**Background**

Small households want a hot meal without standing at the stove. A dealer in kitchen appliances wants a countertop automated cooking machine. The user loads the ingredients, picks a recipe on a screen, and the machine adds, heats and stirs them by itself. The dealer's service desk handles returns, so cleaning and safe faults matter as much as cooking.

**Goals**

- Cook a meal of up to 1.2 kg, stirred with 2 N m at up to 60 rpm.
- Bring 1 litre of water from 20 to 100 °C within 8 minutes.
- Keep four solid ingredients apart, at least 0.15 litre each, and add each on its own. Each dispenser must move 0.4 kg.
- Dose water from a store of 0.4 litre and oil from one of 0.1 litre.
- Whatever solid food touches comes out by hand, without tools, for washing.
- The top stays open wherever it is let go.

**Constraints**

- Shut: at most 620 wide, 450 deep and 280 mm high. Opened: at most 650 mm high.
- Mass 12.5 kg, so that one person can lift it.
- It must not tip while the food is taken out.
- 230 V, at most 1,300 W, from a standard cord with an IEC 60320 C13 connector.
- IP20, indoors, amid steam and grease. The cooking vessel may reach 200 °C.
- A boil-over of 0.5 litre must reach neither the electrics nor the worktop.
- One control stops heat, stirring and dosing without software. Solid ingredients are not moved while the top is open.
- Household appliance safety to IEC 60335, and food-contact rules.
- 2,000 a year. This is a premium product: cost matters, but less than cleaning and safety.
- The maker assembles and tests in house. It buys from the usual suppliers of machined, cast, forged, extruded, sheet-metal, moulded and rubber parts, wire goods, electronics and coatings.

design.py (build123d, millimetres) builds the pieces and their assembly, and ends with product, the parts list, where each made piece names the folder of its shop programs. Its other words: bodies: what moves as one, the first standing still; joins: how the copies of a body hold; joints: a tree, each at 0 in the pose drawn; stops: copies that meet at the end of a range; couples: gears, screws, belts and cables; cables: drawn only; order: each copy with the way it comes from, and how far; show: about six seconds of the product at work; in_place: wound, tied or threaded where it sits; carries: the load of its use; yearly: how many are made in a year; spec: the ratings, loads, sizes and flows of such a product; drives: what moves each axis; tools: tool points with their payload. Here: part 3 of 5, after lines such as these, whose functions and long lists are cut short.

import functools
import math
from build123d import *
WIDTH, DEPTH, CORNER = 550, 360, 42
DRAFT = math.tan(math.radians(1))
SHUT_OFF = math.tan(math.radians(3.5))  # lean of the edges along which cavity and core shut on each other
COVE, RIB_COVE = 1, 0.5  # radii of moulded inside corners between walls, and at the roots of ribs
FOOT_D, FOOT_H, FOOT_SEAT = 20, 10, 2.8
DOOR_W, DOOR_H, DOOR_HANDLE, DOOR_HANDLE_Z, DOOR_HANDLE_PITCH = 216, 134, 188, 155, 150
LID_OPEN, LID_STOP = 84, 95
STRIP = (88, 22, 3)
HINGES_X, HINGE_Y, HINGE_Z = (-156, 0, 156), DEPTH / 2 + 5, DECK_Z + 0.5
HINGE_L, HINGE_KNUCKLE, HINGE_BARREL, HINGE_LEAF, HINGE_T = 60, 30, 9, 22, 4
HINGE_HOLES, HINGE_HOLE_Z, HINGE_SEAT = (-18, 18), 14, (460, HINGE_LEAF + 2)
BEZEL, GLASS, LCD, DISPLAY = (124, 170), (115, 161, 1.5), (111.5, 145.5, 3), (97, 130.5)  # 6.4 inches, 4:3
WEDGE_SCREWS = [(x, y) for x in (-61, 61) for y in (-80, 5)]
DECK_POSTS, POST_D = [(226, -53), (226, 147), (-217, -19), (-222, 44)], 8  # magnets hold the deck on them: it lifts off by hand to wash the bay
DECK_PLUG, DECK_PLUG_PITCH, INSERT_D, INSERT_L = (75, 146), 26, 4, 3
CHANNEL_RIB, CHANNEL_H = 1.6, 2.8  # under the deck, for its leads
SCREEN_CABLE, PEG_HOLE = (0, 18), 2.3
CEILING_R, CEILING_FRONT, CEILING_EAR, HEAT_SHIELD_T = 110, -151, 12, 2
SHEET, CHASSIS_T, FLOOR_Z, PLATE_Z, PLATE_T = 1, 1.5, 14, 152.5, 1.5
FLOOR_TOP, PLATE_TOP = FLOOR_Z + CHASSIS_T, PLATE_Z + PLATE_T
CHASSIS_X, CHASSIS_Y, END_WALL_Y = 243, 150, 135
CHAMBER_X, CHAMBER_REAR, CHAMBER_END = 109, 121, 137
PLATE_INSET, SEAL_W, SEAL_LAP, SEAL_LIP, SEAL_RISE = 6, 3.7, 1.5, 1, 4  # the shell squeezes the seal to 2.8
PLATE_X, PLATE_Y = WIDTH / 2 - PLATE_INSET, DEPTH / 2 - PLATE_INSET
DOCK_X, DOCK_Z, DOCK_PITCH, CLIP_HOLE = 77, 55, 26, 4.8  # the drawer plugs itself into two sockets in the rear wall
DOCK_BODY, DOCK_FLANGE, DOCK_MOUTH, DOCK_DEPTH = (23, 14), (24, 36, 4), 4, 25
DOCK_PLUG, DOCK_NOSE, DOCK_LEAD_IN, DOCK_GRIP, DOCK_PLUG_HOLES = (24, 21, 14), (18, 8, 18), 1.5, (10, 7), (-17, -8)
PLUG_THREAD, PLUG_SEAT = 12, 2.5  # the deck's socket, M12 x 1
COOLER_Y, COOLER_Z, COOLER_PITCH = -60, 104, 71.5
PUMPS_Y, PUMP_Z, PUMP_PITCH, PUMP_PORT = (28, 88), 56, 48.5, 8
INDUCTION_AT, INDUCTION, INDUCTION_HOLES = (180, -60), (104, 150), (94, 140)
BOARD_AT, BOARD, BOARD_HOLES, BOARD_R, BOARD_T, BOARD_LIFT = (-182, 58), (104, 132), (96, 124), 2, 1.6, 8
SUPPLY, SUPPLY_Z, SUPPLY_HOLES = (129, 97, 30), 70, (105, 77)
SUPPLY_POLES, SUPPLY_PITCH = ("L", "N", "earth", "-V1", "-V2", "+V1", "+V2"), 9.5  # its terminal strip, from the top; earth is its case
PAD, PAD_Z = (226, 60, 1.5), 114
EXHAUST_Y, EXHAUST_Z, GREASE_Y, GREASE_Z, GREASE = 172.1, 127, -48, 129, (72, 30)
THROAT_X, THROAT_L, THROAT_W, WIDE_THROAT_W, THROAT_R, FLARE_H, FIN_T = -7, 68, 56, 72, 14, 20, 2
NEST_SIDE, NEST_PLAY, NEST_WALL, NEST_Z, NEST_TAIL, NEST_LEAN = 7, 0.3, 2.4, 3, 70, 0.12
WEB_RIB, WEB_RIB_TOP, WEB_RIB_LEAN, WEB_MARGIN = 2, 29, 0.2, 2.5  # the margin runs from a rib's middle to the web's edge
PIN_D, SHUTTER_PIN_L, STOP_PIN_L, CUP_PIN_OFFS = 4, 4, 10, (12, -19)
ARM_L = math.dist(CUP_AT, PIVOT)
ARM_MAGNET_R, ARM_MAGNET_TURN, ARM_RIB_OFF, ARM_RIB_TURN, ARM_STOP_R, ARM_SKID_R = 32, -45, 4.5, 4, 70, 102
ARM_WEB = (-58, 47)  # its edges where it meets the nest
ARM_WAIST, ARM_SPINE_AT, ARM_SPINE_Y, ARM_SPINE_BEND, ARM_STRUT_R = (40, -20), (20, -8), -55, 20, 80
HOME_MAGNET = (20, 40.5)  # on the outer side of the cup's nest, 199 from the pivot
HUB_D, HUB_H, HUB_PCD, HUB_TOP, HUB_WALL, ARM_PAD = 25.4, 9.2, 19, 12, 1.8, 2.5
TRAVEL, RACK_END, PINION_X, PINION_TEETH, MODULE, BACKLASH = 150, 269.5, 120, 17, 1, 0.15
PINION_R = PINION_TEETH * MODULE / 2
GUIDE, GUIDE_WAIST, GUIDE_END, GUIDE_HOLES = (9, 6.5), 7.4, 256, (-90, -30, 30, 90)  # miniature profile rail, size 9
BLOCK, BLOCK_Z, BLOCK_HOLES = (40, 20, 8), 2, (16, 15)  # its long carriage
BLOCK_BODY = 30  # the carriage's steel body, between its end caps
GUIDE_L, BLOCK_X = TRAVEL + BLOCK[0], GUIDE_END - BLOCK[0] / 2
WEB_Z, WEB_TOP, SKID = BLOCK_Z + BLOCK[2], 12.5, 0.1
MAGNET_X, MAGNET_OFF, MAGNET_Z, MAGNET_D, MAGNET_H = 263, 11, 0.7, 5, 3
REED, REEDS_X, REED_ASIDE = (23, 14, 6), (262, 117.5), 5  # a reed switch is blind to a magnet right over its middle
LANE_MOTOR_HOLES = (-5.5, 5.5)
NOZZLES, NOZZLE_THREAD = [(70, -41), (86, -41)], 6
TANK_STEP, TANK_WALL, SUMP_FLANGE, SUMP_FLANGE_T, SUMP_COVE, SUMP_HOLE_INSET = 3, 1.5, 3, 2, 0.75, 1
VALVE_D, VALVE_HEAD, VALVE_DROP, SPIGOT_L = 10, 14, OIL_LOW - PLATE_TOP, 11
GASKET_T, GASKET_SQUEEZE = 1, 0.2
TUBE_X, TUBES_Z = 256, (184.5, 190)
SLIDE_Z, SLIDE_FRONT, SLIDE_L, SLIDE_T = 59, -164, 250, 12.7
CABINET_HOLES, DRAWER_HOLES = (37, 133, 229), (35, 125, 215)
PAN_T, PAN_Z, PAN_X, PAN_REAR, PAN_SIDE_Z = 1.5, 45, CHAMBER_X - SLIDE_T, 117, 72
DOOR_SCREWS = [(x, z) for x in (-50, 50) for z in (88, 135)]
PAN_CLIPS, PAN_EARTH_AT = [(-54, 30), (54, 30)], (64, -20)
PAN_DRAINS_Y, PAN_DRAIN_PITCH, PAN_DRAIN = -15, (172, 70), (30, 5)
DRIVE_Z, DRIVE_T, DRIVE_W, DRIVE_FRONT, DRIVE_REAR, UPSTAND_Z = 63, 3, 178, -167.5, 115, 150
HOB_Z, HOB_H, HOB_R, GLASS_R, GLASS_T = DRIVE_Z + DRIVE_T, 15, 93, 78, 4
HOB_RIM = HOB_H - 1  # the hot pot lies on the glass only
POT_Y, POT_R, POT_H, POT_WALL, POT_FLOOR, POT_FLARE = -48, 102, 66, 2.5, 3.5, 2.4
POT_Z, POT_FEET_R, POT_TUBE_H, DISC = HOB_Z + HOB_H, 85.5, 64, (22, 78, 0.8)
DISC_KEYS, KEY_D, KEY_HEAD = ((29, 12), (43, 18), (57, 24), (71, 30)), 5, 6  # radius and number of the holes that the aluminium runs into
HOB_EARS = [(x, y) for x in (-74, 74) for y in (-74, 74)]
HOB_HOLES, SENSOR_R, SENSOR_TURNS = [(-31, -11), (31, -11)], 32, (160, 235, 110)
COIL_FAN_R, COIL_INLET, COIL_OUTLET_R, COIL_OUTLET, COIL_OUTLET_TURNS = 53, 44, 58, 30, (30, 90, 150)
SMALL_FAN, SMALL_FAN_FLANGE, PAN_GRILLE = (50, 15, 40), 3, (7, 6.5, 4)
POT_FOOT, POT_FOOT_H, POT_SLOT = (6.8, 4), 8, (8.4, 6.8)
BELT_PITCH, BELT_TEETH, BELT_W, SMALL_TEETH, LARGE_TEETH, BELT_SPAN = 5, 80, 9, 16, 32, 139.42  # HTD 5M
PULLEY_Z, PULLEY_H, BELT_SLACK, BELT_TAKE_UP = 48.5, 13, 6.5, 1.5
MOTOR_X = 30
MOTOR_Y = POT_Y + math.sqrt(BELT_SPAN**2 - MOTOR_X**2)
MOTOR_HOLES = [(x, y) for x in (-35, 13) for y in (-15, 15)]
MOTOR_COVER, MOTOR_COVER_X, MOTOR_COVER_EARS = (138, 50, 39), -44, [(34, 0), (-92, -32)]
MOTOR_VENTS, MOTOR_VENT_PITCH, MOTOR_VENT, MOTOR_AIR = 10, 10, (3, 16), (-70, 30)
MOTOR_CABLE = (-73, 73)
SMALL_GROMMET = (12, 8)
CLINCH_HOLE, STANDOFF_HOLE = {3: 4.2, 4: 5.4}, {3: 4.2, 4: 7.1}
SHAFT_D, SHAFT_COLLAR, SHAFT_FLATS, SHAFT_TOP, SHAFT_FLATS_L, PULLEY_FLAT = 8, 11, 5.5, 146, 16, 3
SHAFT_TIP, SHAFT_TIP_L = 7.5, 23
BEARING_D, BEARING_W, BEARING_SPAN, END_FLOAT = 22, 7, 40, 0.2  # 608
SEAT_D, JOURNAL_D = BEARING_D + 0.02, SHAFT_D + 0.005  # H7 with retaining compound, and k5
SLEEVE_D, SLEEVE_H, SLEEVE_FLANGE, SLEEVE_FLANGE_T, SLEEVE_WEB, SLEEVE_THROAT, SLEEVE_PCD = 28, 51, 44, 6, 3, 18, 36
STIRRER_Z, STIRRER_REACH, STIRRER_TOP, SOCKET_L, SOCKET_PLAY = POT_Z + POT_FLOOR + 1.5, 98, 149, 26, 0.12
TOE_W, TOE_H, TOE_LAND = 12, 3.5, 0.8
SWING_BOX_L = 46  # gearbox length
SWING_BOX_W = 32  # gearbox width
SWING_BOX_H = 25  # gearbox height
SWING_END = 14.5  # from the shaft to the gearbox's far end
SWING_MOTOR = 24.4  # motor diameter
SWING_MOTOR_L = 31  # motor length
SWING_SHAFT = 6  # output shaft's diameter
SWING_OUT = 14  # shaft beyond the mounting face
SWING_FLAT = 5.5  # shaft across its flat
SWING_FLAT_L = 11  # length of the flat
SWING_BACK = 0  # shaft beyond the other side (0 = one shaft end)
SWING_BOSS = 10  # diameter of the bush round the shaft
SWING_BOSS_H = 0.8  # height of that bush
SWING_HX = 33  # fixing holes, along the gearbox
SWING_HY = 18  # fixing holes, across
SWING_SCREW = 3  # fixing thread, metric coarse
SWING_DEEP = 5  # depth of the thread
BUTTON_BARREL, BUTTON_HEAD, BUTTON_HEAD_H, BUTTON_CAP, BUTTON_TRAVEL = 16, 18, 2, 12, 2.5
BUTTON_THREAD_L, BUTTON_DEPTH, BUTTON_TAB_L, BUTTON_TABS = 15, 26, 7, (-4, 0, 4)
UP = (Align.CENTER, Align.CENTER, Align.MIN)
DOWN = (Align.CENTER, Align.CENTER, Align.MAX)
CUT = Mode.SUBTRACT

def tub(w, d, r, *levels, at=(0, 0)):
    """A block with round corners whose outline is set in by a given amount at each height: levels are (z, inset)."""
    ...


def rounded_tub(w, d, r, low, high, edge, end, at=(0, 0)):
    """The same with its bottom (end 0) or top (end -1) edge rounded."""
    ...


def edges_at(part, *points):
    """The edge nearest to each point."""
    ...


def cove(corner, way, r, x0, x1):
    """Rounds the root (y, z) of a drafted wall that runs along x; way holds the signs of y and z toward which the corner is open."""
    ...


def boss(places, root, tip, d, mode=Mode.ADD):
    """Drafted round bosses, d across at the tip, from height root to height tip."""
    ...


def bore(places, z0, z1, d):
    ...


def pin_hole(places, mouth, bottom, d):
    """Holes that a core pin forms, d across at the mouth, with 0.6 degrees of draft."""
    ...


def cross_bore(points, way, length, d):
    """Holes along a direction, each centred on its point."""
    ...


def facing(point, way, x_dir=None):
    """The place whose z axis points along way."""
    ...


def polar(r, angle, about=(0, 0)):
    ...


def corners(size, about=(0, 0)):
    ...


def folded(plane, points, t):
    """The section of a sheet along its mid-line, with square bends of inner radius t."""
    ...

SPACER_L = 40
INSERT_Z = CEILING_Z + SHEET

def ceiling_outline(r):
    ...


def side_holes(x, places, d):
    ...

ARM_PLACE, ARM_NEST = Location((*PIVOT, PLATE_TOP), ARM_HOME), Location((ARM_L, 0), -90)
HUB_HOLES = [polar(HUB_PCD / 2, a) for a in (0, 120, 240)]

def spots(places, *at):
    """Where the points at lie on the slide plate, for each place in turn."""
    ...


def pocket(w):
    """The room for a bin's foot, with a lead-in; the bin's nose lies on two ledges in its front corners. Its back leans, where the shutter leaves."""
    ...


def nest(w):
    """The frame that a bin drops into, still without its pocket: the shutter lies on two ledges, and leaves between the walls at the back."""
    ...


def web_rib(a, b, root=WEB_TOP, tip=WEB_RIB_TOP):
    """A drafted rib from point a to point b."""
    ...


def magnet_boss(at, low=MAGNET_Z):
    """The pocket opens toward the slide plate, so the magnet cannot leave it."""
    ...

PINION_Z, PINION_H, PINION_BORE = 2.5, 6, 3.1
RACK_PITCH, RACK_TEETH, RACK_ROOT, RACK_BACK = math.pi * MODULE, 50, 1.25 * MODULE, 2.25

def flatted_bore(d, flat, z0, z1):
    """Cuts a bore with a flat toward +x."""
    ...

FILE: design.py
def make_swing_arm():
    side = THROAT_W / 2 + NEST_SIDE
    lug, rib = polar(ARM_MAGNET_R, ARM_MAGNET_TURN), (HUB_D / 2 + 0.5, ARM_L - side - 0.3)
    with BuildPart() as arm:
        with BuildSketch(Plane.XY.offset(WEB_Z)):
            Circle(HUB_D / 2 + HUB_WALL)
            Polygon((0, -9), ARM_WAIST, *[(ARM_L - side - 1, y) for y in ARM_WEB], (0, 9), align=None)
            SlotCenterPoint((lug[0] / 2, lug[1] / 2), lug, 10)
            with Locations(spots([ARM_NEST], HOME_MAGNET)):
                Circle(MAGNET_D / 2 + 2)
        extrude(amount=WEB_TOP - WEB_Z)
        for s in (-1, 1):
            with Locations(Location((0, s * ARM_RIB_OFF), s * ARM_RIB_TURN)):
                add(tub(rib[1] - rib[0], 2, 0, (NEST_Z, 0.15), (WEB_Z, 0), at=(sum(rib) / 2, 0)))
                add(tub(6, 1.7, 0, (SKID, 0.1), (NEST_Z, 0), at=(ARM_SKID_R, 0)))  # these skids stay on the plate all through the swing
        add(web_rib(polar(ARM_STRUT_R, ARM_RIB_TURN, (0, ARM_RIB_OFF)), (ARM_L - side - 1, ARM_WEB[1] - WEB_MARGIN), WEB_Z, NEST_Z))  # props the nest's front on the skid
        with Locations(ARM_NEST):
            add(nest(THROAT_W))
            add(cove((-side - NEST_WALL, WEB_Z), (-1, -1), COVE, COVE - ARM_WEB[1], -2 * COVE - ARM_WEB[0]))
            add(pocket(THROAT_W), mode=CUT)
            magnet_boss(HOME_MAGNET, NEST_Z)
        with BuildSketch(Plane.XY.offset(WEB_TOP)):  # a spine from the hub round the back of the cup carries the nest's outer side
            with BuildLine():
                FilletPolyline(ARM_SPINE_AT, (ARM_L - side - 1, ARM_SPINE_Y), (ARM_L + side, ARM_SPINE_Y), radius=ARM_SPINE_BEND)
                offset(amount=WEB_RIB / 2)
            make_face()
        extrude(amount=WEB_RIB_TOP - WEB_TOP, taper=math.degrees(math.atan2(WEB_RIB_LEAN, WEB_RIB_TOP - WEB_TOP)))
        fillet(edges_at(arm, (ARM_L, ARM_SPINE_Y, WEB_TOP)), COVE)
        boss([(0, 0)], WEB_TOP, HUB_TOP + ARM_PAD, HUB_D + 2 * HUB_WALL - 0.2)
        bore([(0, 0)], WEB_Z, HUB_TOP, HUB_D + 0.3)  # centres the arm on its hub
        bore([(0, 0)], HUB_TOP, HUB_TOP + ARM_PAD, SWING_SHAFT + 1)
        bore(HUB_HOLES, HUB_TOP, HUB_TOP + ARM_PAD, 3.3)
        magnet_boss(lug)
    return arm.part


@functools.cache
def make_pinion():
    base = PINION_R * math.cos(math.radians(20))
    root, tip = PINION_R - 1.25 * MODULE, PINION_R + MODULE

    def involute(r):
        a = math.acos(base / r)
        return math.degrees(math.tan(a) - a)

    def flank(r, side):
        return polar(r, side * (math.degrees((RACK_PITCH / 2 - BACKLASH) / 2 / PINION_R) + involute(PINION_R) - involute(max(r, base))))

    with BuildSketch() as tooth:
        with BuildLine():
            for side in (-1, 1):
                Line(flank(root - 0.3, side), flank(base, side))
                ThreePointArc(flank(base, side), flank(PINION_R + 0.1, side), flank(tip, side))
            Line(flank(tip, -1), flank(tip, 1))
            Line(flank(root - 0.3, -1), flank(root - 0.3, 1))
        make_face()
    with BuildPart() as pinion:
        with BuildSketch():
            Circle(root)
            with PolarLocations(0, PINION_TEETH):
                add(tooth.sketch)
        extrude(amount=PINION_H)
        flatted_bore(PINION_BORE, PINION_BORE / 2 - 0.5, 0, PINION_H)
    return pinion.part


# Pot drawer

HOB_SCREWS = [(x, POT_Y + y) for x, y in HOB_EARS]
MOTOR_COVER_SCREWS = [(MOTOR_X + x, MOTOR_Y + y) for x, y in MOTOR_COVER_EARS]
MOTOR_SCREWS = [(MOTOR_X + x, MOTOR_Y + y) for x, y in MOTOR_HOLES if x < 0 or y > 0]  # the fourth hole lies over the belt
SLEEVE_HOLES = [polar(SLEEVE_PCD / 2, a) for a in (30, 150, 270)]
COIL_OUTLETS = [polar(COIL_OUTLET_R, a) for a in COIL_OUTLET_TURNS]
COIL_FAN_AT = (0, POT_Y - COIL_FAN_R)
COIL_FAN_STUDS = corners((SMALL_FAN[2], SMALL_FAN[2]), COIL_FAN_AT)[::3]
SENSORS = [polar(SENSOR_R, a) for a in SENSOR_TURNS]
PLUG_SCREWS = [(s * DOCK_X, DRIVE_REAR + y) for s in (1, -1) for y in DOCK_PLUG_HOLES]
DISC_HOLES = [polar(r, 360 * k / count) for r, count in DISC_KEYS for k in range(count)]


def make_pan():
    x, floor = PAN_X - PAN_T / 2, PAN_Z + PAN_T / 2
    with BuildPart() as pan:
        section = folded(Plane.XZ.offset(-SLIDE_FRONT), [(-x, PAN_SIDE_Z), (-x, floor), (x, floor), (x, PAN_SIDE_Z)], PAN_T)
        extrude(section, amount=PAN_REAR - SLIDE_FRONT, dir=(0, 1, 0))
        fillet(pan.edges().filter_by(Axis.X).group_by(Axis.Z)[-1], 5)
        bore(HOB_SCREWS + MOTOR_COVER_SCREWS, PAN_Z, PAN_Z + PAN_T, STANDOFF_HOLE[4])
        bore(PAN_CLIPS, PAN_Z, PAN_Z + PAN_T, CLIP_HOLE)
        bore([PAN_EARTH_AT], PAN_Z, PAN_Z + PAN_T, 4)
        with BuildSketch(Plane.XY.offset(PAN_Z)), Locations(COIL_FAN_AT), GridLocations(PAN_GRILLE[1], 0, PAN_GRILLE[0], 1):
            SlotOverall(COIL_INLET + 4, PAN_GRILLE[2], rotation=90)
        extrude(amount=PAN_T, mode=CUT)  # air for the coil's fan
        with BuildSketch(Plane.XY.offset(PAN_Z)), Locations((0, PAN_DRAINS_Y)), GridLocations(*PAN_DRAIN_PITCH, 2, 3):
            SlotOverall(*PAN_DRAIN, rotation=90)
        extrude(amount=PAN_T, mode=CUT)  # what boils over runs off the drive plate's edges, and through these into the spill pan
        for side in (-1, 1):
            side_holes(side * x, [(SLIDE_FRONT + y, SLIDE_Z) for y in DRAWER_HOLES], CLINCH_HOLE[4])
    return pan.part


SLEEVE_SCREWS = [(x, POT_Y + y) for x, y in SLEEVE_HOLES]


def make_drive_plate():
    front = DRIVE_FRONT + DRIVE_T / 2
    with BuildPart() as plate:
        section = folded(Plane.YZ, [(DRIVE_REAR, DRIVE_T / 2), (front, DRIVE_T / 2), (front, UPSTAND_Z - DRIVE_Z)], DRIVE_T)
        extrude(section, amount=DRIVE_W / 2, both=True)  # the upstand carries the door and shields it from the pot
        fillet(plate.edges().filter_by(Axis.Y).group_by(Axis.Z)[-1] + plate.edges().filter_by(Axis.Z).group_by(Axis.Y)[-1], 5)
        cross_bore([(x, front, z - DRIVE_Z) for x, z in DOOR_SCREWS], (0, 1, 0), 2 * DRIVE_T, 3.2)
        with BuildSketch():  # the motor slides in until the belt goes over the pulleys' flanges, and out to tension it
            for places, d in ((MOTOR_SCREWS, 4.5), ([(MOTOR_X, MOTOR_Y)], 14)):
                with Locations(*[polar((BELT_TAKE_UP - BELT_SLACK) / 2, BELT_TURN, at) for at in places]):
                    SlotCenterToCenter(BELT_TAKE_UP + BELT_SLACK, d, rotation=BELT_TURN)
        extrude(amount=DRIVE_T, mode=CUT)
        for places, d in (
            (HOB_SCREWS + MOTOR_COVER_SCREWS, 4.5),
            ([(0, POT_Y)], SLEEVE_THROAT),
            ([MOTOR_CABLE, *((x, POT_Y + y) for x, y in HOB_HOLES)], SMALL_GROMMET[0]),
            (PLUG_SCREWS, 3.4),
            (COIL_FAN_STUDS, 3),
            ([COIL_FAN_AT], COIL_INLET),
            ([(x, POT_Y + y) for x, y in COIL_OUTLETS], COIL_OUTLET),
            ([(MOTOR_X + MOTOR_AIR[0], MOTOR_Y)], MOTOR_AIR[1]),
        ):
            bore(places, 0, DRIVE_T, d)
        with Locations(*[facing((x, y, 0), (0, 0, -1)) for x, y in SLEEVE_SCREWS]):
            CounterSinkHole(1.7, 3.4, DRIVE_T, 90)
    return plate.part


def turned(*points):
    """Adds a solid of revolution about z from its (radius, height) outline."""
    with BuildSketch(Plane.XZ) as outline:
        Polygon(*points, align=None)
    revolve(outline.sketch, Axis.Z)


LEAD_IN = 0.5


def make_sleeve():
    c, seat_r, r, flange, throat = LEAD_IN, SEAT_D / 2, SLEEVE_D / 2, SLEEVE_FLANGE / 2, SLEEVE_THROAT / 2
    seal = BEARING_SPAN + SLEEVE_WEB
    with BuildPart() as sleeve:
        turned(
            (seat_r + c, 0), (flange - c, 0), (flange, c), (flange, SLEEVE_FLANGE_T), (r, SLEEVE_FLANGE_T), (r, SLEEVE_H - c), (r - c, SLEEVE_H),
            (seat_r + c, SLEEVE_H), (seat_r, SLEEVE_H - c), (seat_r, seal), (throat, seal), (throat, BEARING_SPAN), (seat_r, BEARING_SPAN), (seat_r, c),
        )
        bore(SLEEVE_HOLES, 0, SLEEVE_FLANGE_T, 3)
    return sleeve.part


SHAFT_L = SHAFT_TOP - PULLEY_Z
COLLAR = (HOB_Z + END_FLOAT + BEARING_W - PULLEY_Z, HOB_Z + BEARING_SPAN - BEARING_W - PULLEY_Z)


def make_stirrer_shaft():
    c, r, collar, tip, step = LEAD_IN, JOURNAL_D / 2, SHAFT_COLLAR / 2, SHAFT_TIP / 2, SHAFT_L - SHAFT_TIP_L
    with BuildPart() as shaft:
        turned(
            (0, 0), (r - c, 0), (r, c), (r, COLLAR[0]), (collar, COLLAR[0]), (collar, COLLAR[1]), (r, COLLAR[1]),
            (r, step), (tip, step + 2 * c), (tip, SHAFT_L - c), (tip - c, SHAFT_L), (0, SHAFT_L),
        )
        with Locations(*[(s * (SHAFT_FLATS / 2 + r), 0, SHAFT_L) for s in (-1, 1)]):
            Box(SHAFT_D, SHAFT_D, SHAFT_FLATS_L, align=DOWN, mode=CUT)
        with Locations((PULLEY_FLAT + r, 0)):
            Box(SHAFT_D, SHAFT_D, PULLEY_H, align=UP, mode=CUT)
    return shaft.part

def hob_channel():
    """Hollows the hob's rim from below; it flares where it meets the floor."""
    with BuildPart() as hollow:
        turned((GLASS_R - 3, -1), (HOB_R - 2, -1), (HOB_R - 2.2, HOB_RIM - 2), (GLASS_R + 2.2, HOB_RIM - 2), (GLASS_R + 1.6, 0), (GLASS_R - 3, 0))
        fillet(hollow.edges().filter_by(GeomType.CIRCLE).group_by(Axis.Z)[-1], COVE)
        fillet(edges_at(hollow, (0, GLASS_R + 1.6, 0)), COVE + 2)
    return hollow.part


def make_hob():
    ledge, hole = HOB_H - GLASS_T, SLEEVE_FLANGE / 2 + 1
    with BuildPart() as hob:
        turned(
            (hole, 0), (HOB_R, 0), (HOB_R - 0.3, HOB_RIM), (GLASS_R + 0.4, HOB_RIM), (GLASS_R + 0.3, ledge),
            (GLASS_R - 1.8, ledge), (GLASS_R - 2, 2), (hole + 2.2, 2), (hole + 2, ledge), (hole + 0.2, ledge),
        )
        fillet(edges_at(hob, (0, GLASS_R - 2, 2), (0, hole + 2.2, 2)), COVE)
        fillet(edges_at(hob, (0, GLASS_R + 0.3, ledge)), 0.3)  # clear of the glass's edge
        add(hob_channel(), mode=CUT)
        with BuildSketch(), PolarLocations(math.hypot(*HOB_EARS[0]) + 6, 4, 45):
            RectangleRounded(math.hypot(*HOB_EARS[0]) + 6 - HOB_R + 1.5, 12, 2, align=(Align.MAX, Align.CENTER))
        extrude(amount=3)
        boss(SENSORS, 2, 8, 9)
        bore(SENSORS, 2, 8, 6)
        bore(HOB_EARS, 0, 3, 4.5)
        boss(HOB_HOLES, 0, -DRIVE_T, SMALL_GROMMET[0] - 0.4)  # bushes for the leads, which also locate the hob
        pin_hole(HOB_HOLES, 2, -DRIVE_T, SMALL_GROMMET[1] + 0.4)
        bore([(0, -COIL_FAN_R)], 0, 2, COIL_INLET)  # the fan's air passes under the coil, between its ferrite bars
        bore(COIL_OUTLETS, 0, 2, COIL_OUTLET)
        with BuildSketch(Plane.XY.offset(HOB_RIM)), PolarLocations(POT_FEET_R, 4):
            SlotOverall(*POT_SLOT)  # radial, so that the pot stays centred as it grows hot
        extrude(amount=-2, mode=CUT)
    return hob.part


def motor_room():
    return rounded_tub(*MOTOR_COVER[:2], 6, (0, 2), (MOTOR_COVER[2] - 2, 2.65), 2, -1, (MOTOR_COVER_X, 0))


def motor_vents():
    with BuildPart() as vents:
        with Locations((MOTOR_COVER_X, MOTOR_COVER[1] / 2 - 1)), GridLocations(MOTOR_VENT_PITCH, 0, MOTOR_VENTS, 1):
            add(tub(MOTOR_VENT[0], 4, 0, (0, -MOTOR_VENT[1] * SHUT_OFF), (MOTOR_VENT[1], 0)))
    return vents.part


def make_motor_cover():
    with BuildPart() as hood:
        add(rounded_tub(*MOTOR_COVER[:2], 6, (0, 0), (MOTOR_COVER[2], 0.7), 4, -1, (MOTOR_COVER_X, 0)))
        with BuildSketch(), Locations(*MOTOR_COVER_EARS):
            RectangleRounded(20, 16, 3)
        extrude(amount=3)
        add(motor_room(), mode=CUT)
        add(motor_vents(), mode=CUT)
        bore(MOTOR_COVER_EARS, 0, 3, 4.5)
    return hood.part


POT_TUBE = (15.8, 14.7, 17.1, 18.3)  # radii: bore at the foot and at the top, outside at the top and at the foot


def pot_room():
    with BuildPart() as room:
        turned((0, POT_TUBE_H), (POT_TUBE[2], POT_TUBE_H), (POT_TUBE[3], POT_FLOOR), (POT_R - POT_WALL, POT_FLOOR), (POT_R + POT_FLARE - POT_WALL, POT_H), (0, POT_H))
        fillet(room.edges().filter_by(GeomType.CIRCLE).group_by(Axis.Z)[0], 3)
    return room.part


def make_pot_disc():
    with BuildPart() as disc:
        Cylinder(DISC[1], DISC[2], align=UP)
        bore([(0, 0)], 0, DISC[2], 2 * DISC[0])
        with Locations(*[facing((x, y, 0), (0, 0, -1)) for x, y in DISC_HOLES]):
            CounterSinkHole(KEY_D / 2, KEY_HEAD / 2, DISC[2], 90)  # from the outside, so that the aluminium is cast into them as rivets with heads
    return disc.part


def make_pot():
    with BuildPart() as pot:
        Cone(POT_R, POT_R + POT_FLARE, POT_H, align=UP)
        fillet(pot.edges().group_by(Axis.Z)[0], 5)
        with BuildSketch(Plane.XY.offset(POT_H)), PolarLocations(POT_R + 3, 2, 45):
            RectangleRounded(26, 36, 8)
        extrude(amount=-3)  # ears to lift it by
        add(pot_room(), mode=CUT)
        Cone(*POT_TUBE[:2], POT_TUBE_H, align=UP, mode=CUT)
        add(make_pot_disc(), mode=CUT)
        with PolarLocations(POT_FEET_R, 4):  # they lead the pot into the hob, with its ears toward two corners; on top of them it stands too high for the drawer to shut
            Cone(POT_FOOT[1] / 2, POT_FOOT[0] / 2, POT_FOOT_H, align=DOWN)
    return pot.part


STIRRER_H = STIRRER_TOP - STIRRER_Z


def stirrer_room():
    top = SHAFT_TOP - STIRRER_Z
    with BuildPart() as room:
        Cone(21, 19, STIRRER_H - 2.4, align=UP)
        boss([(0, 0)], STIRRER_H - 2.4, top - SOCKET_L, 13, CUT)
        fillet(room.edges().filter_by(GeomType.CIRCLE).group_by(Axis.Z)[-1], COVE)
        with Locations((0, 0, top)):  # the long socket bears on the shaft's tip and on its step, and so keeps the blades level
            tip = (SHAFT_TIP + SOCKET_PLAY) / 2
            Cone(tip + 0.6 * SOCKET_L * DRAFT, tip, SOCKET_L, align=DOWN)
        for s in (-1, 1):
            add(tub(3, SHAFT_D, 0, (top - SHAFT_FLATS_L + 2, 0.15), (top, 0), at=(s * ((SHAFT_FLATS + SOCKET_PLAY) / 2 + 1.5), 0)), mode=CUT)
    return room.part


def blade(points, *levels):
    """A blade along an arc through three points; levels are (z, thickness)."""
    with BuildPart() as fin:
        for z, thickness in levels:
            with BuildSketch(Plane.XY.offset(z)):
                SlotArc(Edge.make_three_point_arc(*points), thickness)
        loft(ruled=True)
    return fin.part


def make_stirrer():
    tip = STIRRER_REACH - 2.5
    with BuildPart() as stirrer:
        Cone(23.4, 21.4, STIRRER_H, align=UP)
        fillet(stirrer.edges().group_by(Axis.Z)[-1], COVE + 2)
        add(blade(((18, 0), (58, 10), (tip, 0)), (0, 5), (14, 4.2)))  # scrapes the floor
        add(blade(((18, 0), (56, 9.5), (tip - 5, 2)), (0, TOE_W), (TOE_LAND, TOE_W - 0.1), (TOE_H, 2)))  # its toe lifts the food
        add(blade(((-18, 0), (-45, -12), (-74, -12.5)), (0, 5), (16, 4.4)))
        add(blade(((-tip, 0), (-84, -9), (-68, -15)), (0, 4.6), (36, 3.2)))  # turns the food in from the wall
        add(stirrer_room(), mode=CUT)
    return stirrer.part


def make_control_board():
    with BuildPart() as board:
        with BuildSketch():
            RectangleRounded(*BOARD, BOARD_R)
        extrude(amount=BOARD_T)
        bore(corners(BOARD_HOLES), 0, BOARD_T, 3.2)
    return board.part


# Bought parts


def hexagon_socket(z, size, depth):
    with BuildSketch(Plane.XY.offset(z)) as key:
        RegularPolygon(size / 2, 6, major_radius=False)
    extrude(key.sketch, amount=-depth, mode=CUT)


@functools.cache
def make_button_screw(d, length):  # ISO 7380
    r, h = 0.95 * d, 0.55 * d
    with BuildPart() as screw:
        turned((0, -length), (0.38 * d, -length), (d / 2, 0.12 * d - length), (d / 2, 0), (r, 0), (r, 0.15 * h), (0.75 * r, 0.7 * h), (0.42 * r, h), (0, h))
        hexagon_socket(h, 0.62 * d, 0.6 * h)
    return screw.part


@functools.cache
def make_cap_screw(d, length):  # ISO 4762
    with BuildPart() as screw:
        turned((0, -length), (d / 2, -length), (d / 2, 0), (0.95 * d, 0), (0.95 * d, d), (0, d))
        hexagon_socket(d, 0.75 * d, d / 2)
    return screw.part


@functools.cache
def make_countersunk_screw(d, length):  # ISO 10642
    with BuildPart() as screw:
        turned((0, -length), (d / 2, -length), (d / 2, -0.62 * d), (1.12 * d, 0), (0, 0))
        hexagon_socket(0, 0.66 * d, 0.4 * d)
    return screw.part


@functools.cache
def make_tapping_screw(d, length):
    r, h = 0.95 * d, 0.83 * d
    with BuildPart() as screw:
        turned((0, -length), (0.1 * d, -length), (d / 2, 0.8 * d - length), (d / 2, 0), (r, 0), (r, 0.58 * h), (0.65 * r, h), (0, h))
        with Locations((0, 0, h)), PolarLocations(0, 2, angular_range=180):
            Box(d, 0.2 * d, h, mode=CUT)
    return screw.part


@functools.cache
def make_set_screw(d):  # ISO 4026, 6 long
    with BuildPart() as screw:
        turned((0, -6), (0.375 * d, -6), (d / 2, d / 8 - 6), (d / 2, 0), (0, 0))
        hexagon_socket(0, d / 2, 2)
    return screw.part


@functools.cache
def ring(outer, inner, z0, z1):
    with BuildPart() as part:
        with Locations((0, 0, z0)):
            Cylinder(outer / 2, z1 - z0, align=UP)
        if inner:
            bore([(0, 0)], z0, z1, inner)
    return part.part


@functools.cache
def hexagon(flats, h, d):
    with BuildPart() as part:
        with BuildSketch():
            RegularPolygon(flats / 2, 6, major_radius=False)
            Circle(d / 2, mode=CUT)
        extrude(amount=h)
    return part.part


def make_nut(d):  # ISO 4032
    return hexagon({3: 5.5, 4: 7}[d], 0.8 * d, d)


@functools.cache
def make_spacer():
    with BuildPart() as leg:
        add(hexagon(5.5, SPACER_L, 3))
        add(ring(3, 0, 10, SPACER_L + SHEET + INSERT_L))
    return leg.part


@functools.cache
def make_deck_post():
    with BuildPart() as post:
        Cylinder(POST_D / 2, SPACER_L, align=UP)
        bore([(0, 0)], 0, 10, 3)
    return post.part


@functools.cache
def make_clinch_nut(d):
    r, h, shank = {3: 3.15, 4: 3.95}[d], d / 2, CLINCH_HOLE[d] / 2
    with BuildPart() as nut:
        turned((d / 2, -0.9), (shank, -0.9), (shank, 0), (r, 0), (r, h), (d / 2, h))
    return nut.part


def make_standoff(d, length):
    return ring(STANDOFF_HOLE[d], d, 0, length)


def make_stud(d, length):
    return ring(d, 0, 0, length)


def make_magnet(d=MAGNET_D):
    return ring(d, 0, 0, MAGNET_H)


def make_lock_washer():  # DIN 127 B
    return ring(7.6, 4.1, 0, 0.9)


def make_hose_clip():
    return ring(6.4, 5.2, 0, 4)


def make_swing_hub():
    """Its top face is on z = 0, and the flat in its bore and its set screw lie along -x."""
    with BuildPart() as hub:
        Cylinder(HUB_D / 2, HUB_H, align=DOWN)
        bore([(0, 0)], -HUB_H, 0, SWING_SHAFT + 0.03)
        with Locations((SWING_SHAFT / 2 - SWING_FLAT - 0.03, 0)):
            Box(1, SWING_SHAFT, HUB_H, align=(Align.MAX, Align.CENTER, Align.MAX))
        bore(HUB_HOLES, -HUB_H, 0, 3)
        cross_bore([(-HUB_D / 4, 0, -HUB_H / 2)], (1, 0, 0), HUB_D / 2, 3)
    return hub.part


@functools.cache
def make_clip(panel_t, height, width, tall):
    """A push-in clip on a stem, for a bundle of that width and tallness that runs along y."""
    with BuildPart() as clip:
        peg, neck = CLIP_HOLE / 2 - 0.05, height - tall / 2 - 0.3
        turned((0, -panel_t - 1.8), (peg - 0.6, -panel_t - 1.8), (peg + 0.45, -panel_t), (peg, -panel_t), (peg, 0), (4.5, 0), (4.5, 1.2), (2, 2), (2, neck), (0, neck))
        with PolarLocations(0, 2, angular_range=180):
            Box(1.6, 2 * CLIP_HOLE, panel_t + 1.8, align=DOWN, mode=CUT)  # the barbs close into these slits
        with BuildSketch(Plane.XZ), Locations((0, height)):
            RectangleRounded(width + 2.4, tall + 2.4, width / 2 + 1.1)
            RectangleRounded(width, tall, width / 2 - 0.1, mode=CUT)
        extrude(amount=2.5, both=True)
    return clip.part


def make_duct_gasket():
    with BuildPart() as gasket:
        with BuildSketch(), Locations((0, PLATE_Z - EXHAUST_Z)):
            Rectangle(54, 52.5, align=(Align.CENTER, Align.MAX))
            Rectangle(46, 48.5, align=(Align.CENTER, Align.MAX), mode=CUT)
        extrude(amount=3)
    return gasket.part


def make_rim_seal():
    size = WIDTH, DEPTH, CORNER
    with BuildPart() as seal:
        add(tub(*size, (PLATE_Z, PLATE_INSET - SEAL_W), (PLATE_TOP + SEAL_RISE, PLATE_INSET - SEAL_W)))
        add(tub(*size, (PLATE_Z, PLATE_INSET), (PLATE_TOP, PLATE_INSET)), mode=CUT)
        add(tub(*size, (PLATE_TOP, PLATE_INSET + SEAL_LAP), (PLATE_TOP + SEAL_LIP, PLATE_INSET + SEAL_LAP)), mode=CUT)
        add(tub(*size, (PLATE_TOP + SEAL_LIP, PLATE_INSET - 0.9), (PLATE_TOP + SEAL_RISE, PLATE_INSET - 0.9)), mode=CUT)
        with Locations((0, -PLATE_Y - 0.9, PLATE_Z)):  # trimmed behind the door
            Box(DOOR_W, SEAL_W, PLATE_T + SEAL_RISE, align=(Align.CENTER, Align.MAX, Align.MIN), mode=CUT)
    return seal.part


def make_heat_shield():
    with BuildPart() as shield:
        extrude(ceiling_outline(CEILING_R - 2), amount=HEAT_SHIELD_T)
        bore(WEDGE_SCREWS, 0, HEAT_SHIELD_T, 16)
        bore([SCREEN_CABLE], 0, HEAT_SHIELD_T, 30)
        with Locations(SCREEN_CABLE):  # a way for the screen's cables
            Box(8, CEILING_R, HEAT_SHIELD_T, align=(Align.CENTER, Align.MIN, Align.MIN), mode=CUT)
    return shield.part


def make_pin(length):
    with BuildPart() as pin:
        turned((0, 0), (PIN_D / 2, 0), (PIN_D / 2, length - 0.3), (PIN_D / 2 - 0.3, length), (0, length))
    return pin.part


def guide_section(length, play):
    """The rail's section, grown by the play, along x."""
    w, waist, h = GUIDE[0] / 2 + play, GUIDE_WAIST / 2 + play, GUIDE[1]
    side = [(w, -play), (w, 0.45 * h), (waist, 0.58 * h), (waist, 0.68 * h), (w, 0.8 * h), (w, h + play)]
    with BuildPart() as bar:
        with BuildSketch(Plane.YZ):
            Polygon(*side, *[(-y, z) for y, z in side[::-1]], align=None)
        extrude(amount=length / 2, both=True)
    return bar.part


@functools.cache
def make_guide_rail():
    with BuildPart() as rail:
        add(guide_section(GUIDE_L, 0))
        bore([(x, 0) for x in GUIDE_HOLES], 0, GUIDE[1] - 1, 4)
    return rail.part


@functools.cache
def make_guide_block():
    with BuildPart() as carriage:
        with Locations((0, 0, BLOCK_Z)):
            Box(BLOCK_BODY, *BLOCK[1:], align=UP)
            Box(BLOCK[0], BLOCK[1] - 0.6, BLOCK[2] - 0.4, align=UP)  # end caps with seals
        add(guide_section(BLOCK[0], 0.1), mode=CUT)
        bore(corners(BLOCK_HOLES), WEB_Z - 3, WEB_Z, 3)
    return carriage.part


@functools.cache
def make_tank_valve():  # a spring shuts its poppet when the tank is lifted; poppet, spring and O-ring are not drawn
    """The tank's underside is on z = 0. Its head lies inside, on a gasket, and a nut draws it down."""
    r, head, seat = VALVE_D / 2, VALVE_HEAD / 2, TANK_WALL + GASKET_T - GASKET_SQUEEZE
    with BuildPart() as valve:
        turned((1.5, -SPIGOT_L), (3.5, -SPIGOT_L), (4, 0.5 - SPIGOT_L), (4, -4), (r, -4), (r, seat), (head, seat), (head, seat + 2), (1.5, seat + 2))
        hexagon_socket(seat + 2, 5, 3)
    return valve.part


def make_tank_gasket():
    return ring(VALVE_HEAD, VALVE_D, TANK_WALL, TANK_WALL + GASKET_T)


@functools.cache
def make_valve_socket():
    r, top = VALVE_D / 2, VALVE_DROP - 4.5
    with BuildPart() as seat:
        turned((1, -14), (1.9, -14), (1.9, -6), (r, -6), (r, 0), (7.5, 0), (7.5, 2), (6.5, 2), (6.5, top), (5.5, top), (4.1, top - 1.5), (4.1, 3), (1, 3))
    return seat.part


def make_deck_socket():
    r = PLUG_THREAD / 2
    with BuildPart() as seat:
        turned((0, -10), (r, -10), (r, 0), (8.5, 0), (8.5, 2), (r, 2), (r, 9), (r - 1, 10), (0, 10))
    return seat.part


DECK_PLUG_L = INSERT_Z - PLATE_TOP - PLUG_SEAT


def make_deck_plug():
    """It hangs under the deck, and its funnel finds the socket as the deck is set down."""
    r = PLUG_THREAD / 2 + 0.03
    with BuildPart() as plug:
        turned((r + 1.5, 0), (8.5, 0), (8.5, 11), (7, 11), (7, DECK_PLUG_L), (0, DECK_PLUG_L), (0, 8.5), (r, 8.5), (r, 1.5))
        with BuildSketch(Plane.XY.offset(DECK_PLUG_L)):
            SlotCenterToCenter(DECK_PLUG_PITCH, 8)
        extrude(amount=-2)
        with Locations((0, 0, DECK_PLUG_L)):
            Box(8, 11, CHANNEL_H, align=UP)  # cord grip
        bore([(s * DECK_PLUG_PITCH / 2, 0) for s in (-1, 1)], DECK_PLUG_L - 2, DECK_PLUG_L, 3.4)
    return plug.part


@functools.cache
def make_dock_socket():  # its contacts float by 1 each way, at the bottom of a slot too narrow for a finger; they are not drawn
    """The flange lies behind the rear wall on z = 0, and the mouth looks toward -z."""
    reach = DRIVE_REAR + DOCK_NOSE[2] + 1 - CHAMBER_REAR - SHEET
    with BuildPart() as seat:
        add(tub(*DOCK_FLANGE[:2], 2, (0, 0), (DOCK_FLANGE[2], 0)))
        add(tub(*DOCK_BODY, 2, (-DOCK_MOUTH, 0), (DOCK_DEPTH, 0)))
        add(tub(*DOCK_NOSE[:2], 2, (-DOCK_MOUTH, -DOCK_LEAD_IN), (2 - DOCK_MOUTH, -0.03), (reach, -0.03)), mode=CUT)
        bore([(0, s * DOCK_PITCH / 2) for s in (-1, 1)], 0, DOCK_FLANGE[2], 3)
    return seat.part


@functools.cache
def make_dock_plug():
    """It hangs under the drive plate, whose underside is z = 0 and whose rear edge is y = 0."""
    axis = DOCK_Z - DRIVE_Z
    with BuildPart() as plug:
        Box(*DOCK_PLUG, align=(Align.CENTER, Align.MAX, Align.MAX))
        with Locations(facing((0, 0, axis), (0, 1, 0), (1, 0, 0))):
            add(tub(*DOCK_NOSE[:2], 2, (0, 0), (DOCK_NOSE[2] - 2, 0), (DOCK_NOSE[2], DOCK_LEAD_IN)))
        with Locations(facing((0, -DOCK_PLUG[1], axis), (0, -1, 0))):
            Cylinder(DOCK_GRIP[0] / 2, DOCK_GRIP[1], align=UP)  # cord grip
        bore([(0, y) for y in DOCK_PLUG_HOLES], -4, 0, 3)
    return plug.part


def make_button_body():
    r, cap = BUTTON_BARREL / 2, BUTTON_CAP / 2 + 0.1
    well = BUTTON_HEAD_H - 2.6 - BUTTON_TRAVEL
    with BuildPart() as body:
        turned(
            (0, -BUTTON_DEPTH), (r - 1, -BUTTON_DEPTH), (r - 1, -BUTTON_THREAD_L), (r, -BUTTON_THREAD_L), (r, 0), (BUTTON_HEAD / 2, 0),
            (BUTTON_HEAD / 2, BUTTON_HEAD_H - 0.8), (BUTTON_HEAD / 2 - 0.8, BUTTON_HEAD_H), (cap, BUTTON_HEAD_H), (cap, well), (0, well),
        )
        with Locations(*[(x, 0, -BUTTON_DEPTH) for x in BUTTON_TABS]):
            Box(0.5, 2.8, BUTTON_TAB_L, align=DOWN)
    return body.part


def make_button_cap():
    return ring(BUTTON_CAP, 0, BUTTON_HEAD_H - 2.5, BUTTON_HEAD_H + 0.3)


def make_inner_ring():
    return ring(12.5, SHAFT_D, 0, BEARING_W)


def make_outer_ring():
    return ring(BEARING_D, 13, 0, BEARING_W)


def make_lip_seal():
    with BuildPart() as seal:
        turned((SHAFT_D / 2, 0), (BEARING_D / 2 + 0.1, 0), (BEARING_D / 2 + 0.1, BEARING_W), (9.5, BEARING_W), (9.5, 1.5), (5.5, 1.5), (5.5, 5), (SHAFT_D / 2, 5))
    return seal.part


@functools.cache
def make_grommet(panel_t):
    hole, passage = (d / 2 for d in SMALL_GROMMET)
    with BuildPart() as grommet:
        turned((passage, -1.2), (hole + 1.5, -1.2), (hole + 1.5, 0), (hole, 0), (hole, panel_t), (hole + 1.5, panel_t), (hole + 1.5, panel_t + 1.2), (passage, panel_t + 1.2))
    return grommet.part


@functools.cache
def make_foot(h=FOOT_H):
    with BuildPart() as foot:
        turned((2.15, 0), (2.15, -FOOT_SEAT), (4.5, -FOOT_SEAT), (4.5, -h), (8.5, -h), (FOOT_D / 2, 0))
    return foot.part


@functools.cache
def make_lamp():  # LED 3
    with BuildPart() as lamp:
        turned((0, 0), (1.9, 0), (1.9, 1), (1.5, 1), (1.5, 3.7), (1.1, 4.7), (0, 5.15))
        Box(3, 0.5, 4, align=DOWN)
    return lamp.part


@functools.cache
def block(w, d, h):
    with BuildPart() as part:
        Box(w, d, h, align=UP)
    return part.part


def make_reed_switch():
    return block(*REED)


def make_insulation():
    return block(*PAD)


def make_magnet_strip():
    return block(*STRIP)


def hinge_leaf(way, spans):
    """A leaf on the wall at y = -5, above (way 1) or below its axis, which is x."""
    back = DEPTH / 2 - HINGE_Y
    with BuildPart() as leaf:
        with Locations((0, back + HINGE_T / 2, way * (HINGE_LEAF + 5) / 2)):
            Box(HINGE_L, HINGE_T, HINGE_LEAF - 5)
        for x0, x1 in spans:
            with Locations(((x0 + x1) / 2, 0, 0)):
                Cylinder(HINGE_BARREL / 2, x1 - x0, rotation=(0, 90, 0))
            with Locations(((x0 + x1) / 2, back + HINGE_T, way * 3)):
                Box(x1 - x0, 3, 6, align=(Align.CENTER, Align.MAX, Align.CENTER))
        cross_bore([(x, back, way * HINGE_HOLE_Z) for x in HINGE_HOLES], (0, 1, 0), 10, 4.3)
    return leaf.part


@functools.cache
def make_fixed_leaf():
    with BuildPart() as leaf:
        add(hinge_leaf(-1, [(-HINGE_L / 2, -HINGE_KNUCKLE / 2 - 0.4), (HINGE_KNUCKLE / 2 + 0.4, HINGE_L / 2)]))
        Cylinder(2, HINGE_L - 2, rotation=(0, 90, 0))
    return leaf.part


@functools.cache
def make_moving_leaf():
    with BuildPart() as leaf:
        add(hinge_leaf(1, [(-HINGE_KNUCKLE / 2, HINGE_KNUCKLE / 2)]))
        with Locations(Rotation(LID_STOP, 0, 0) * Location((0, DEPTH / 2 - HINGE_Y + HINGE_T, 0))):  # meets the fixed leaf when the lid is fully open
            Box(HINGE_KNUCKLE - 6, 4, 9, align=(Align.CENTER, Align.MIN, Align.MAX))
        cross_bore([(0, 0, 0)], (1, 0, 0), HINGE_L, 4.04)
    return leaf.part


def make_touchscreen():
    with BuildPart() as screen:
        with BuildSketch():
            RectangleRounded(*GLASS[:2], 4)
        extrude(amount=GLASS[2])
        with Locations((0, 0, GLASS[2])):
            Box(*DISPLAY, 0.2, align=DOWN, mode=CUT)
        Box(*LCD, align=DOWN)
        with Locations((0, 40, -LCD[2])):
            Box(90, 60, 7, align=DOWN)  # its computer
    return screen.part


def slide_rail(height, web, lip, turned_in, back, front):
    low = min(web, lip)
    with BuildPart() as rail:
        with BuildSketch(Plane.YZ.offset(back)):
            with Locations((0, low)):
                Rectangle(height, abs(lip - web), align=(Align.CENTER, Align.MIN))
            with Locations((0, low + (1 if web < lip else -1))):
                Rectangle(height - 2 - 2 * turned_in, abs(lip - web), align=(Align.CENTER, Align.MIN), mode=CUT)
            with Locations((0, (web + lip) / 2)):
                Rectangle(height - 2, abs(lip - web) - 2, mode=CUT)
        extrude(amount=front - back)
    return rail.part


RAIL_H, BALL_D, BALL_Z = (35, 28, 21), 3.2, 7.6
BALL_ROWS = [(RAIL_H[k] + RAIL_H[k + 1] - 2) / 4 for k in (0, 1)]


@functools.cache
def make_cabinet_rail():
    with BuildPart() as rail:
        add(slide_rail(RAIL_H[0], 0, SLIDE_T - 1.8, 1.5, -SLIDE_L, 0))
        cross_bore([(-SLIDE_L / 2, s * BALL_ROWS[0], BALL_Z) for s in (-1, 1)], (1, 0, 0), SLIDE_L + 1, BALL_D + 0.1)
        with Locations((0.5 - SLIDE_L, 0, 0)):
            Box(1, RAIL_H[0] / 3, SLIDE_T - 3, align=UP)  # the stop at the back
        bore([(-x, 0) for x in CABINET_HOLES], 0, 1, 4.5)
    return rail.part


@functools.cache
def make_middle_rail():
    with BuildPart() as rail:
        add(slide_rail(RAIL_H[1], 3.4, SLIDE_T - 1.4, 1.5, 3 - SLIDE_L, -1))
        bore([(-x, 0) for x in CABINET_HOLES], 3, 5, 10)
        with Locations(*[Location((-share * SLIDE_L, s * row, BALL_Z), (0, 90, 0)) for share, row in zip((0.74, 0.26), BALL_ROWS) for s in (-1, 1)]):
            Cylinder(BALL_D / 2, 0.44 * SLIDE_L)  # rows of balls
    return rail.part


@functools.cache
def make_drawer_rail():
    with BuildPart() as rail:
        add(slide_rail(RAIL_H[2], SLIDE_T, 5.2, 0, 3 - SLIDE_L, 0))
        cross_bore([(-SLIDE_L / 2, s * BALL_ROWS[1], BALL_Z) for s in (-1, 1)], (1, 0, 0), SLIDE_L + 1, BALL_D + 0.1)
        bore([(-x, 0) for x in DRAWER_HOLES], SLIDE_T - 1, SLIDE_T, 4.5)
    return rail.part


@functools.cache
def motor_shaft(d, inside, out, flat, flat_l):
    with BuildPart() as shaft:
        turned((0, -inside), (d / 2, -inside), (d / 2, out - 0.3), (d / 2 - 0.3, out), (0, out))
        with Locations((flat + d / 2, 0, out)):
            Box(d, d, flat_l, align=DOWN, mode=CUT)
    return shaft.part


def make_stirrer_motor():
    """Gearbox with its face on z = 0 and the motor toward -x."""
    with BuildPart() as motor:
        with Locations((18, 0, 0)):
            Box(58, 40, 33, align=(Align.MAX, Align.CENTER, Align.MAX))
        fillet(motor.edges().filter_by(Axis.Z), 3)
        with Locations(facing((-40, 0, -16.5), (-1, 0, 0))):
            Cylinder(15.75, 62, align=UP)
        Cylinder(6.5, 0.8, align=UP)
        bore([(0, 0)], -31, 1, SHAFT_D + 0.1)
        bore(MOTOR_HOLES, -7, 0, 4)
    return motor.part


def make_stirrer_motor_shaft():
    return motor_shaft(SHAFT_D, 30.9, 17, PULLEY_FLAT, 12)


def make_swing_gearbox():
    mid = SWING_END - SWING_BOX_L / 2
    with BuildPart() as gearbox:
        with Locations((mid, 0, -SWING_BOX_H / 2)):
            Box(SWING_BOX_L, SWING_BOX_W, SWING_BOX_H)
        fillet(gearbox.edges().filter_by(Axis.Z), 3)
        with BuildSketch(Plane.XY.offset(-2)):
            with Locations((mid, 0)):
                RectangleRounded(SWING_BOX_L, SWING_BOX_W, 3)
                RectangleRounded(SWING_BOX_L - 0.8, SWING_BOX_W - 0.8, 2.6, mode=Mode.SUBTRACT)
        extrude(amount=-0.4, mode=Mode.SUBTRACT)  # the joint under the cover plate
        with Locations((0, 0, SWING_BOSS_H / 2)):
            Cylinder(SWING_BOSS / 2, SWING_BOSS_H)
        with Locations((0, 0, -SWING_BOX_H / 2)):
            Cylinder(SWING_SHAFT / 2 + 0.05, 2 * SWING_BOX_H, mode=Mode.SUBTRACT)
        with Locations(*[(mid + x * SWING_HX / 2, y * SWING_HY / 2, -SWING_DEEP / 2) for x in (-1, 1) for y in (-1, 1)]):
            Cylinder(SWING_SCREW / 2, SWING_DEEP, mode=Mode.SUBTRACT)
    return gearbox.part


def make_swing_motor():
    back = SWING_END - SWING_BOX_L - SWING_MOTOR_L
    with BuildPart() as motor:
        with Locations(Location((back + SWING_MOTOR_L / 2, 0, -SWING_BOX_H / 2), (0, 90, 0))):
            Cylinder(SWING_MOTOR / 2, SWING_MOTOR_L)
        fillet(motor.faces().sort_by(Axis.X)[0].edges(), 1.5)
        with Locations(Location((back - 1.2, 0, -SWING_BOX_H / 2), (0, 90, 0))):
            Cylinder(SWING_MOTOR * 0.2, 2.4)  # the rear bearing
    return motor.part


def make_swing_tags():
    back = SWING_END - SWING_BOX_L - SWING_MOTOR_L
    with BuildPart() as tags:
        with Locations((back - 4, SWING_MOTOR * 0.33, -SWING_BOX_H / 2), (back - 4, -SWING_MOTOR * 0.33, -SWING_BOX_H / 2)):
            Box(8, 0.5, 2.8)
            Cylinder(0.6, 3, rotation=(90, 0, 0), mode=Mode.SUBTRACT)
    return tags.part


def make_swing_shaft():
    with BuildPart() as shaft:
        with Locations((0, 0, (SWING_OUT - SWING_BOX_H - SWING_BACK) / 2)):
            Cylinder(SWING_SHAFT / 2, SWING_OUT + SWING_BOX_H + SWING_BACK)
        chamfer(shaft.edges().filter_by(GeomType.CIRCLE), 0.4)
        with Locations((SWING_FLAT, 0, SWING_OUT - SWING_FLAT_L / 2)):
            Box(SWING_SHAFT, SWING_SHAFT, SWING_FLAT_L, mode=Mode.SUBTRACT)
        if SWING_BACK:
            with Locations((SWING_FLAT, 0, SWING_FLAT_L / 2 - SWING_BOX_H - SWING_BACK)):
                Box(SWING_SHAFT, SWING_SHAFT, SWING_FLAT_L, mode=Mode.SUBTRACT)
    return shaft.part


@functools.cache
def make_lane_motor():
    with BuildPart() as motor:
        turned((0, -46), (2.5, -46), (2.5, -44.5), (7.7, -44.5), (7.7, -19), (8, -19), (8, 0), (3, 0), (3, 1), (1.55, 1), (1.55, -8), (0, -8))
        bore([(x, 0) for x in LANE_MOTOR_HOLES], -4, 0, 2)
    return motor.part


def make_lane_motor_shaft():
    return motor_shaft(3, 7.9, PLATE_T + PINION_Z + PINION_H, 1, PINION_H)


def pitch_radius(teeth):
    return teeth * BELT_PITCH / (2 * math.pi)


BELT_LAND, BELT_BACK, BELT_TOOTH_IN, BELT_TOOTH_R = 0.57, 1.15, 1.1, 1.35
BELT_LEAN = math.asin((pitch_radius(LARGE_TEETH) - pitch_radius(SMALL_TEETH)) / BELT_SPAN)
BELT_RUN = BELT_SPAN * math.cos(BELT_LEAN)
BELT_TURN = math.degrees(math.atan2(MOTOR_Y - POT_Y, MOTOR_X))
SHAFT_TURN = BELT_TURN + 90 - math.degrees(BELT_LEAN)
MOTOR_SHAFT_TURN = SHAFT_TURN - math.degrees(-BELT_RUN % BELT_PITCH / pitch_radius(SMALL_TEETH))


def pulley(teeth):
    r = pitch_radius(teeth)
    with BuildPart() as wheel:
        with BuildSketch():
            Circle(r - BELT_LAND)
            with PolarLocations(r - BELT_TOOTH_IN, teeth):
                Circle(BELT_TOOTH_R + 0.25, mode=CUT)
        extrude(amount=PULLEY_H)
        with Locations((0, 0, 0), (0, 0, PULLEY_H - 1.5)):
            Cylinder(r + 1.5, 1.5, align=UP)
        bore([(0, 0)], 0, PULLEY_H, SHAFT_D + 0.03)
        cross_bore([(r / 2, 0, PULLEY_H / 2)], (1, 0, 0), r, 4)
    return wheel.part


def make_large_pulley():
    return pulley(LARGE_TEETH)


def make_small_pulley():
    return pulley(SMALL_TEETH)


def belt_point(s, out):
    """The point s along the pitch line from where it leaves the large pulley, and out outside it."""
    large, small, lean = pitch_radius(LARGE_TEETH), pitch_radius(SMALL_TEETH), math.degrees(BELT_LEAN)
    wrap = small * (math.pi - 2 * BELT_LEAN)
    if s < BELT_RUN:
        return polar(s, -lean, polar(large + out, 90 - lean))
    if s < BELT_RUN + wrap:
        return polar(small + out, 90 - lean - math.degrees((s - BELT_RUN) / small), (BELT_SPAN, 0))
    if s < 2 * BELT_RUN + wrap:
        return polar(s - BELT_RUN - wrap, 180 + lean, polar(small + out, lean - 90, (BELT_SPAN, 0)))
    return polar(large + out, lean - 90 - math.degrees((s - 2 * BELT_RUN - wrap) / large))


def make_belt():
    with BuildPart() as belt:
        with BuildSketch():
            for out, mode in ((BELT_BACK, Mode.ADD), (-BELT_LAND, CUT)):
                (x0, y0), (x1, y1) = belt_point(0, out), belt_point(BELT_RUN, out)
                with BuildLine():
                    Line((x0, y0), (x1, y1))
                    ThreePointArc((x1, y1), (BELT_SPAN + pitch_radius(SMALL_TEETH) + out, 0), (x1, -y1))
                    Line((x1, -y1), (x0, -y0))
                    ThreePointArc((x0, -y0), (-pitch_radius(LARGE_TEETH) - out, 0), (x0, y0))
                make_face(mode=mode)
            with Locations(*[belt_point(k * BELT_PITCH, -BELT_TOOTH_IN) for k in range(BELT_TEETH)]):
                Circle(BELT_TOOTH_R)
        extrude(amount=BELT_W / 2, both=True)
    return belt.part


def make_coil():
    with BuildPart() as coil:
        add(ring(148, 80, 4.5, 8))
        with PolarLocations(57, 6):
            Box(32, 10, 4.5, align=UP)  # ferrite bars
        with Locations((HOB_HOLES[1][0] - 3, HOB_HOLES[1][1], 5)):
            Box(14, 8, 3, align=(Align.MIN, Align.CENTER, Align.MIN))  # terminals
    return coil.part


def make_hob_glass():
    return ring(2 * GLASS_R, SLEEVE_D + 1, 0, GLASS_T)


def make_sensor():
    return ring(6.2, 0, 0, HOB_H - GLASS_T - 1)  # 1 taller than its room, so that it presses on the glass


def fan_frame(size, depth, pitch):
    """Air leaves by the face on z = 0."""
    with BuildPart() as frame:
        with BuildSketch():
            RectangleRounded(size, size, 4)
            Circle(0.477 * size, mode=CUT)
        extrude(amount=depth)
        Cylinder(0.22 * size, 2.5, align=UP)
        with PolarLocations(0, 2, 45, 180):
            Box(size, 3, 2.5, align=UP)
        Cylinder(1.5, depth - 4, align=UP)
        bore(corners((pitch, pitch)), 0, depth, 4.3)
    return frame.part


def fan_rotor(size, depth):
    with BuildPart() as rotor:
        with Locations((0, 0, 2.6)):
            Cylinder(0.22 * size, depth - 3.6, align=UP)
        with Locations((0, 0, depth / 2 + 1)), PolarLocations(0.32 * size, 7):
            Box(0.25 * size, 0.2 * size, 1, rotation=(40, 0, 0))
        bore([(0, 0)], 2.6, depth - 3.9, 3.05)
    return rotor.part

def make_cooling_fan():
    return fan_frame(80, 25, COOLER_PITCH)


def make_cooling_fan_rotor():
    return fan_rotor(80, 25)


def make_exhaust_fan():
    return fan_frame(*SMALL_FAN)


def make_small_fan_rotor():
    return fan_rotor(*SMALL_FAN[:2])


def make_coil_fan():
    size, depth, pitch = SMALL_FAN
    with BuildPart() as frame:
        add(fan_frame(*SMALL_FAN))
        with Locations(*[(x, y, SMALL_FAN_FLANGE) for x, y in corners((pitch + 6, pitch + 6))]):
            Cylinder(7.6, depth, align=UP, mode=CUT)  # open corners
    return frame.part


@functools.cache
def make_pump():
    """Flange on z = 0, head above it with its barbs toward +y, motor below."""
    with BuildPart() as pump:
        with BuildSketch():
            SlotCenterToCenter(PUMP_PITCH, 9)
            Circle(18)
        extrude(amount=2)
        turned((0, -43), (13.85, -43), (13.85, 0), (16, 0), (16, 22), (13.5, 22), (13.5, 4), (0, 4))
        with Locations(*[facing((s * PUMP_PORT, 12, TUBE_X - CHASSIS_X), (0, 1, 0)) for s in (-1, 1)]):
            Cylinder(2, 14, align=UP)
        bore([(0, 0)], -10, 4, 3.05)
        bore([(s * PUMP_PITCH / 2, 0) for s in (-1, 1)], 0, 2, 3.4)
    return pump.part


@functools.cache
def make_pump_rotor():
    with BuildPart() as rotor:
        turned((0, -9.9), (1.5, -9.9), (1.5, 4.1), (11, 4.1), (11, 6), (0, 6))
        with Locations((0, 0, 6)), PolarLocations(7.5, 3):
            Cylinder(4.5, 14, align=UP)
    return rotor.part


@functools.cache
def make_nozzle():
    with BuildPart() as nozzle:
        turned((1, -4.5), (NOZZLE_THREAD / 2, -4.5), (NOZZLE_THREAD / 2, 0), (4, 0), (4, 10), (1.9, 10), (1.9, 18), (1, 18))
    return nozzle.part


def make_grease_filter():
    with BuildPart() as mesh:
        with BuildSketch():
            RectangleRounded(GREASE[0] + 6, GREASE[1] + 6, 4)
        extrude(amount=1)
        with BuildSketch():
            RectangleRounded(*GREASE, 3)
        extrude(amount=-6)
        with GridLocations(5, 0, 13, 1):
            Box(3, GREASE[1] - 6, 14, mode=CUT)
    return mesh.part


def make_supply():
    length, width, height = SUPPLY
    with BuildPart() as supply:
        Box(*SUPPLY, align=UP)
        with Locations((-length / 2, 0, height)):
            Box(17, width - 4, 16, align=(Align.MIN, Align.CENTER, Align.MAX), mode=CUT)
        with Locations((8 - length / 2, 0, height - 16)), GridLocations(0, SUPPLY_PITCH, 1, len(SUPPLY_POLES)):
            Box(10, 8, 8, align=UP)  # screw terminals
        with Locations((8, 0, height)), GridLocations(10, 0, 9, 1):
            Box(4, 70, 1, align=DOWN, mode=CUT)
        bore(corners(SUPPLY_HOLES), 0, 4, 3)
    return supply.part


def make_induction_module():
    with BuildPart() as module:
        Box(*INDUCTION, BOARD_T, align=UP)
        with Locations((20, -10, BOARD_T)):
            Box(48, 90, 6, align=UP)
            with GridLocations(0, 8, 1, 12):
                Box(48, 2, 36, align=UP)  # heat sink
        with Locations((-28, -40, BOARD_T), (-28, -12, BOARD_T)):
            Box(32, 18, 26, align=UP)  # resonant and link capacitors
        with Locations((-28, 25, BOARD_T)):
            Cylinder(15, 18, align=UP)  # choke
        with Locations((0, 60, BOARD_T)), GridLocations(22, 0, 3, 1):
            Box(16, 10, 10, align=UP)  # coil, mains and signal terminals
        bore(corners(INDUCTION_HOLES), 0, BOARD_T, 3.2)
    return module.part
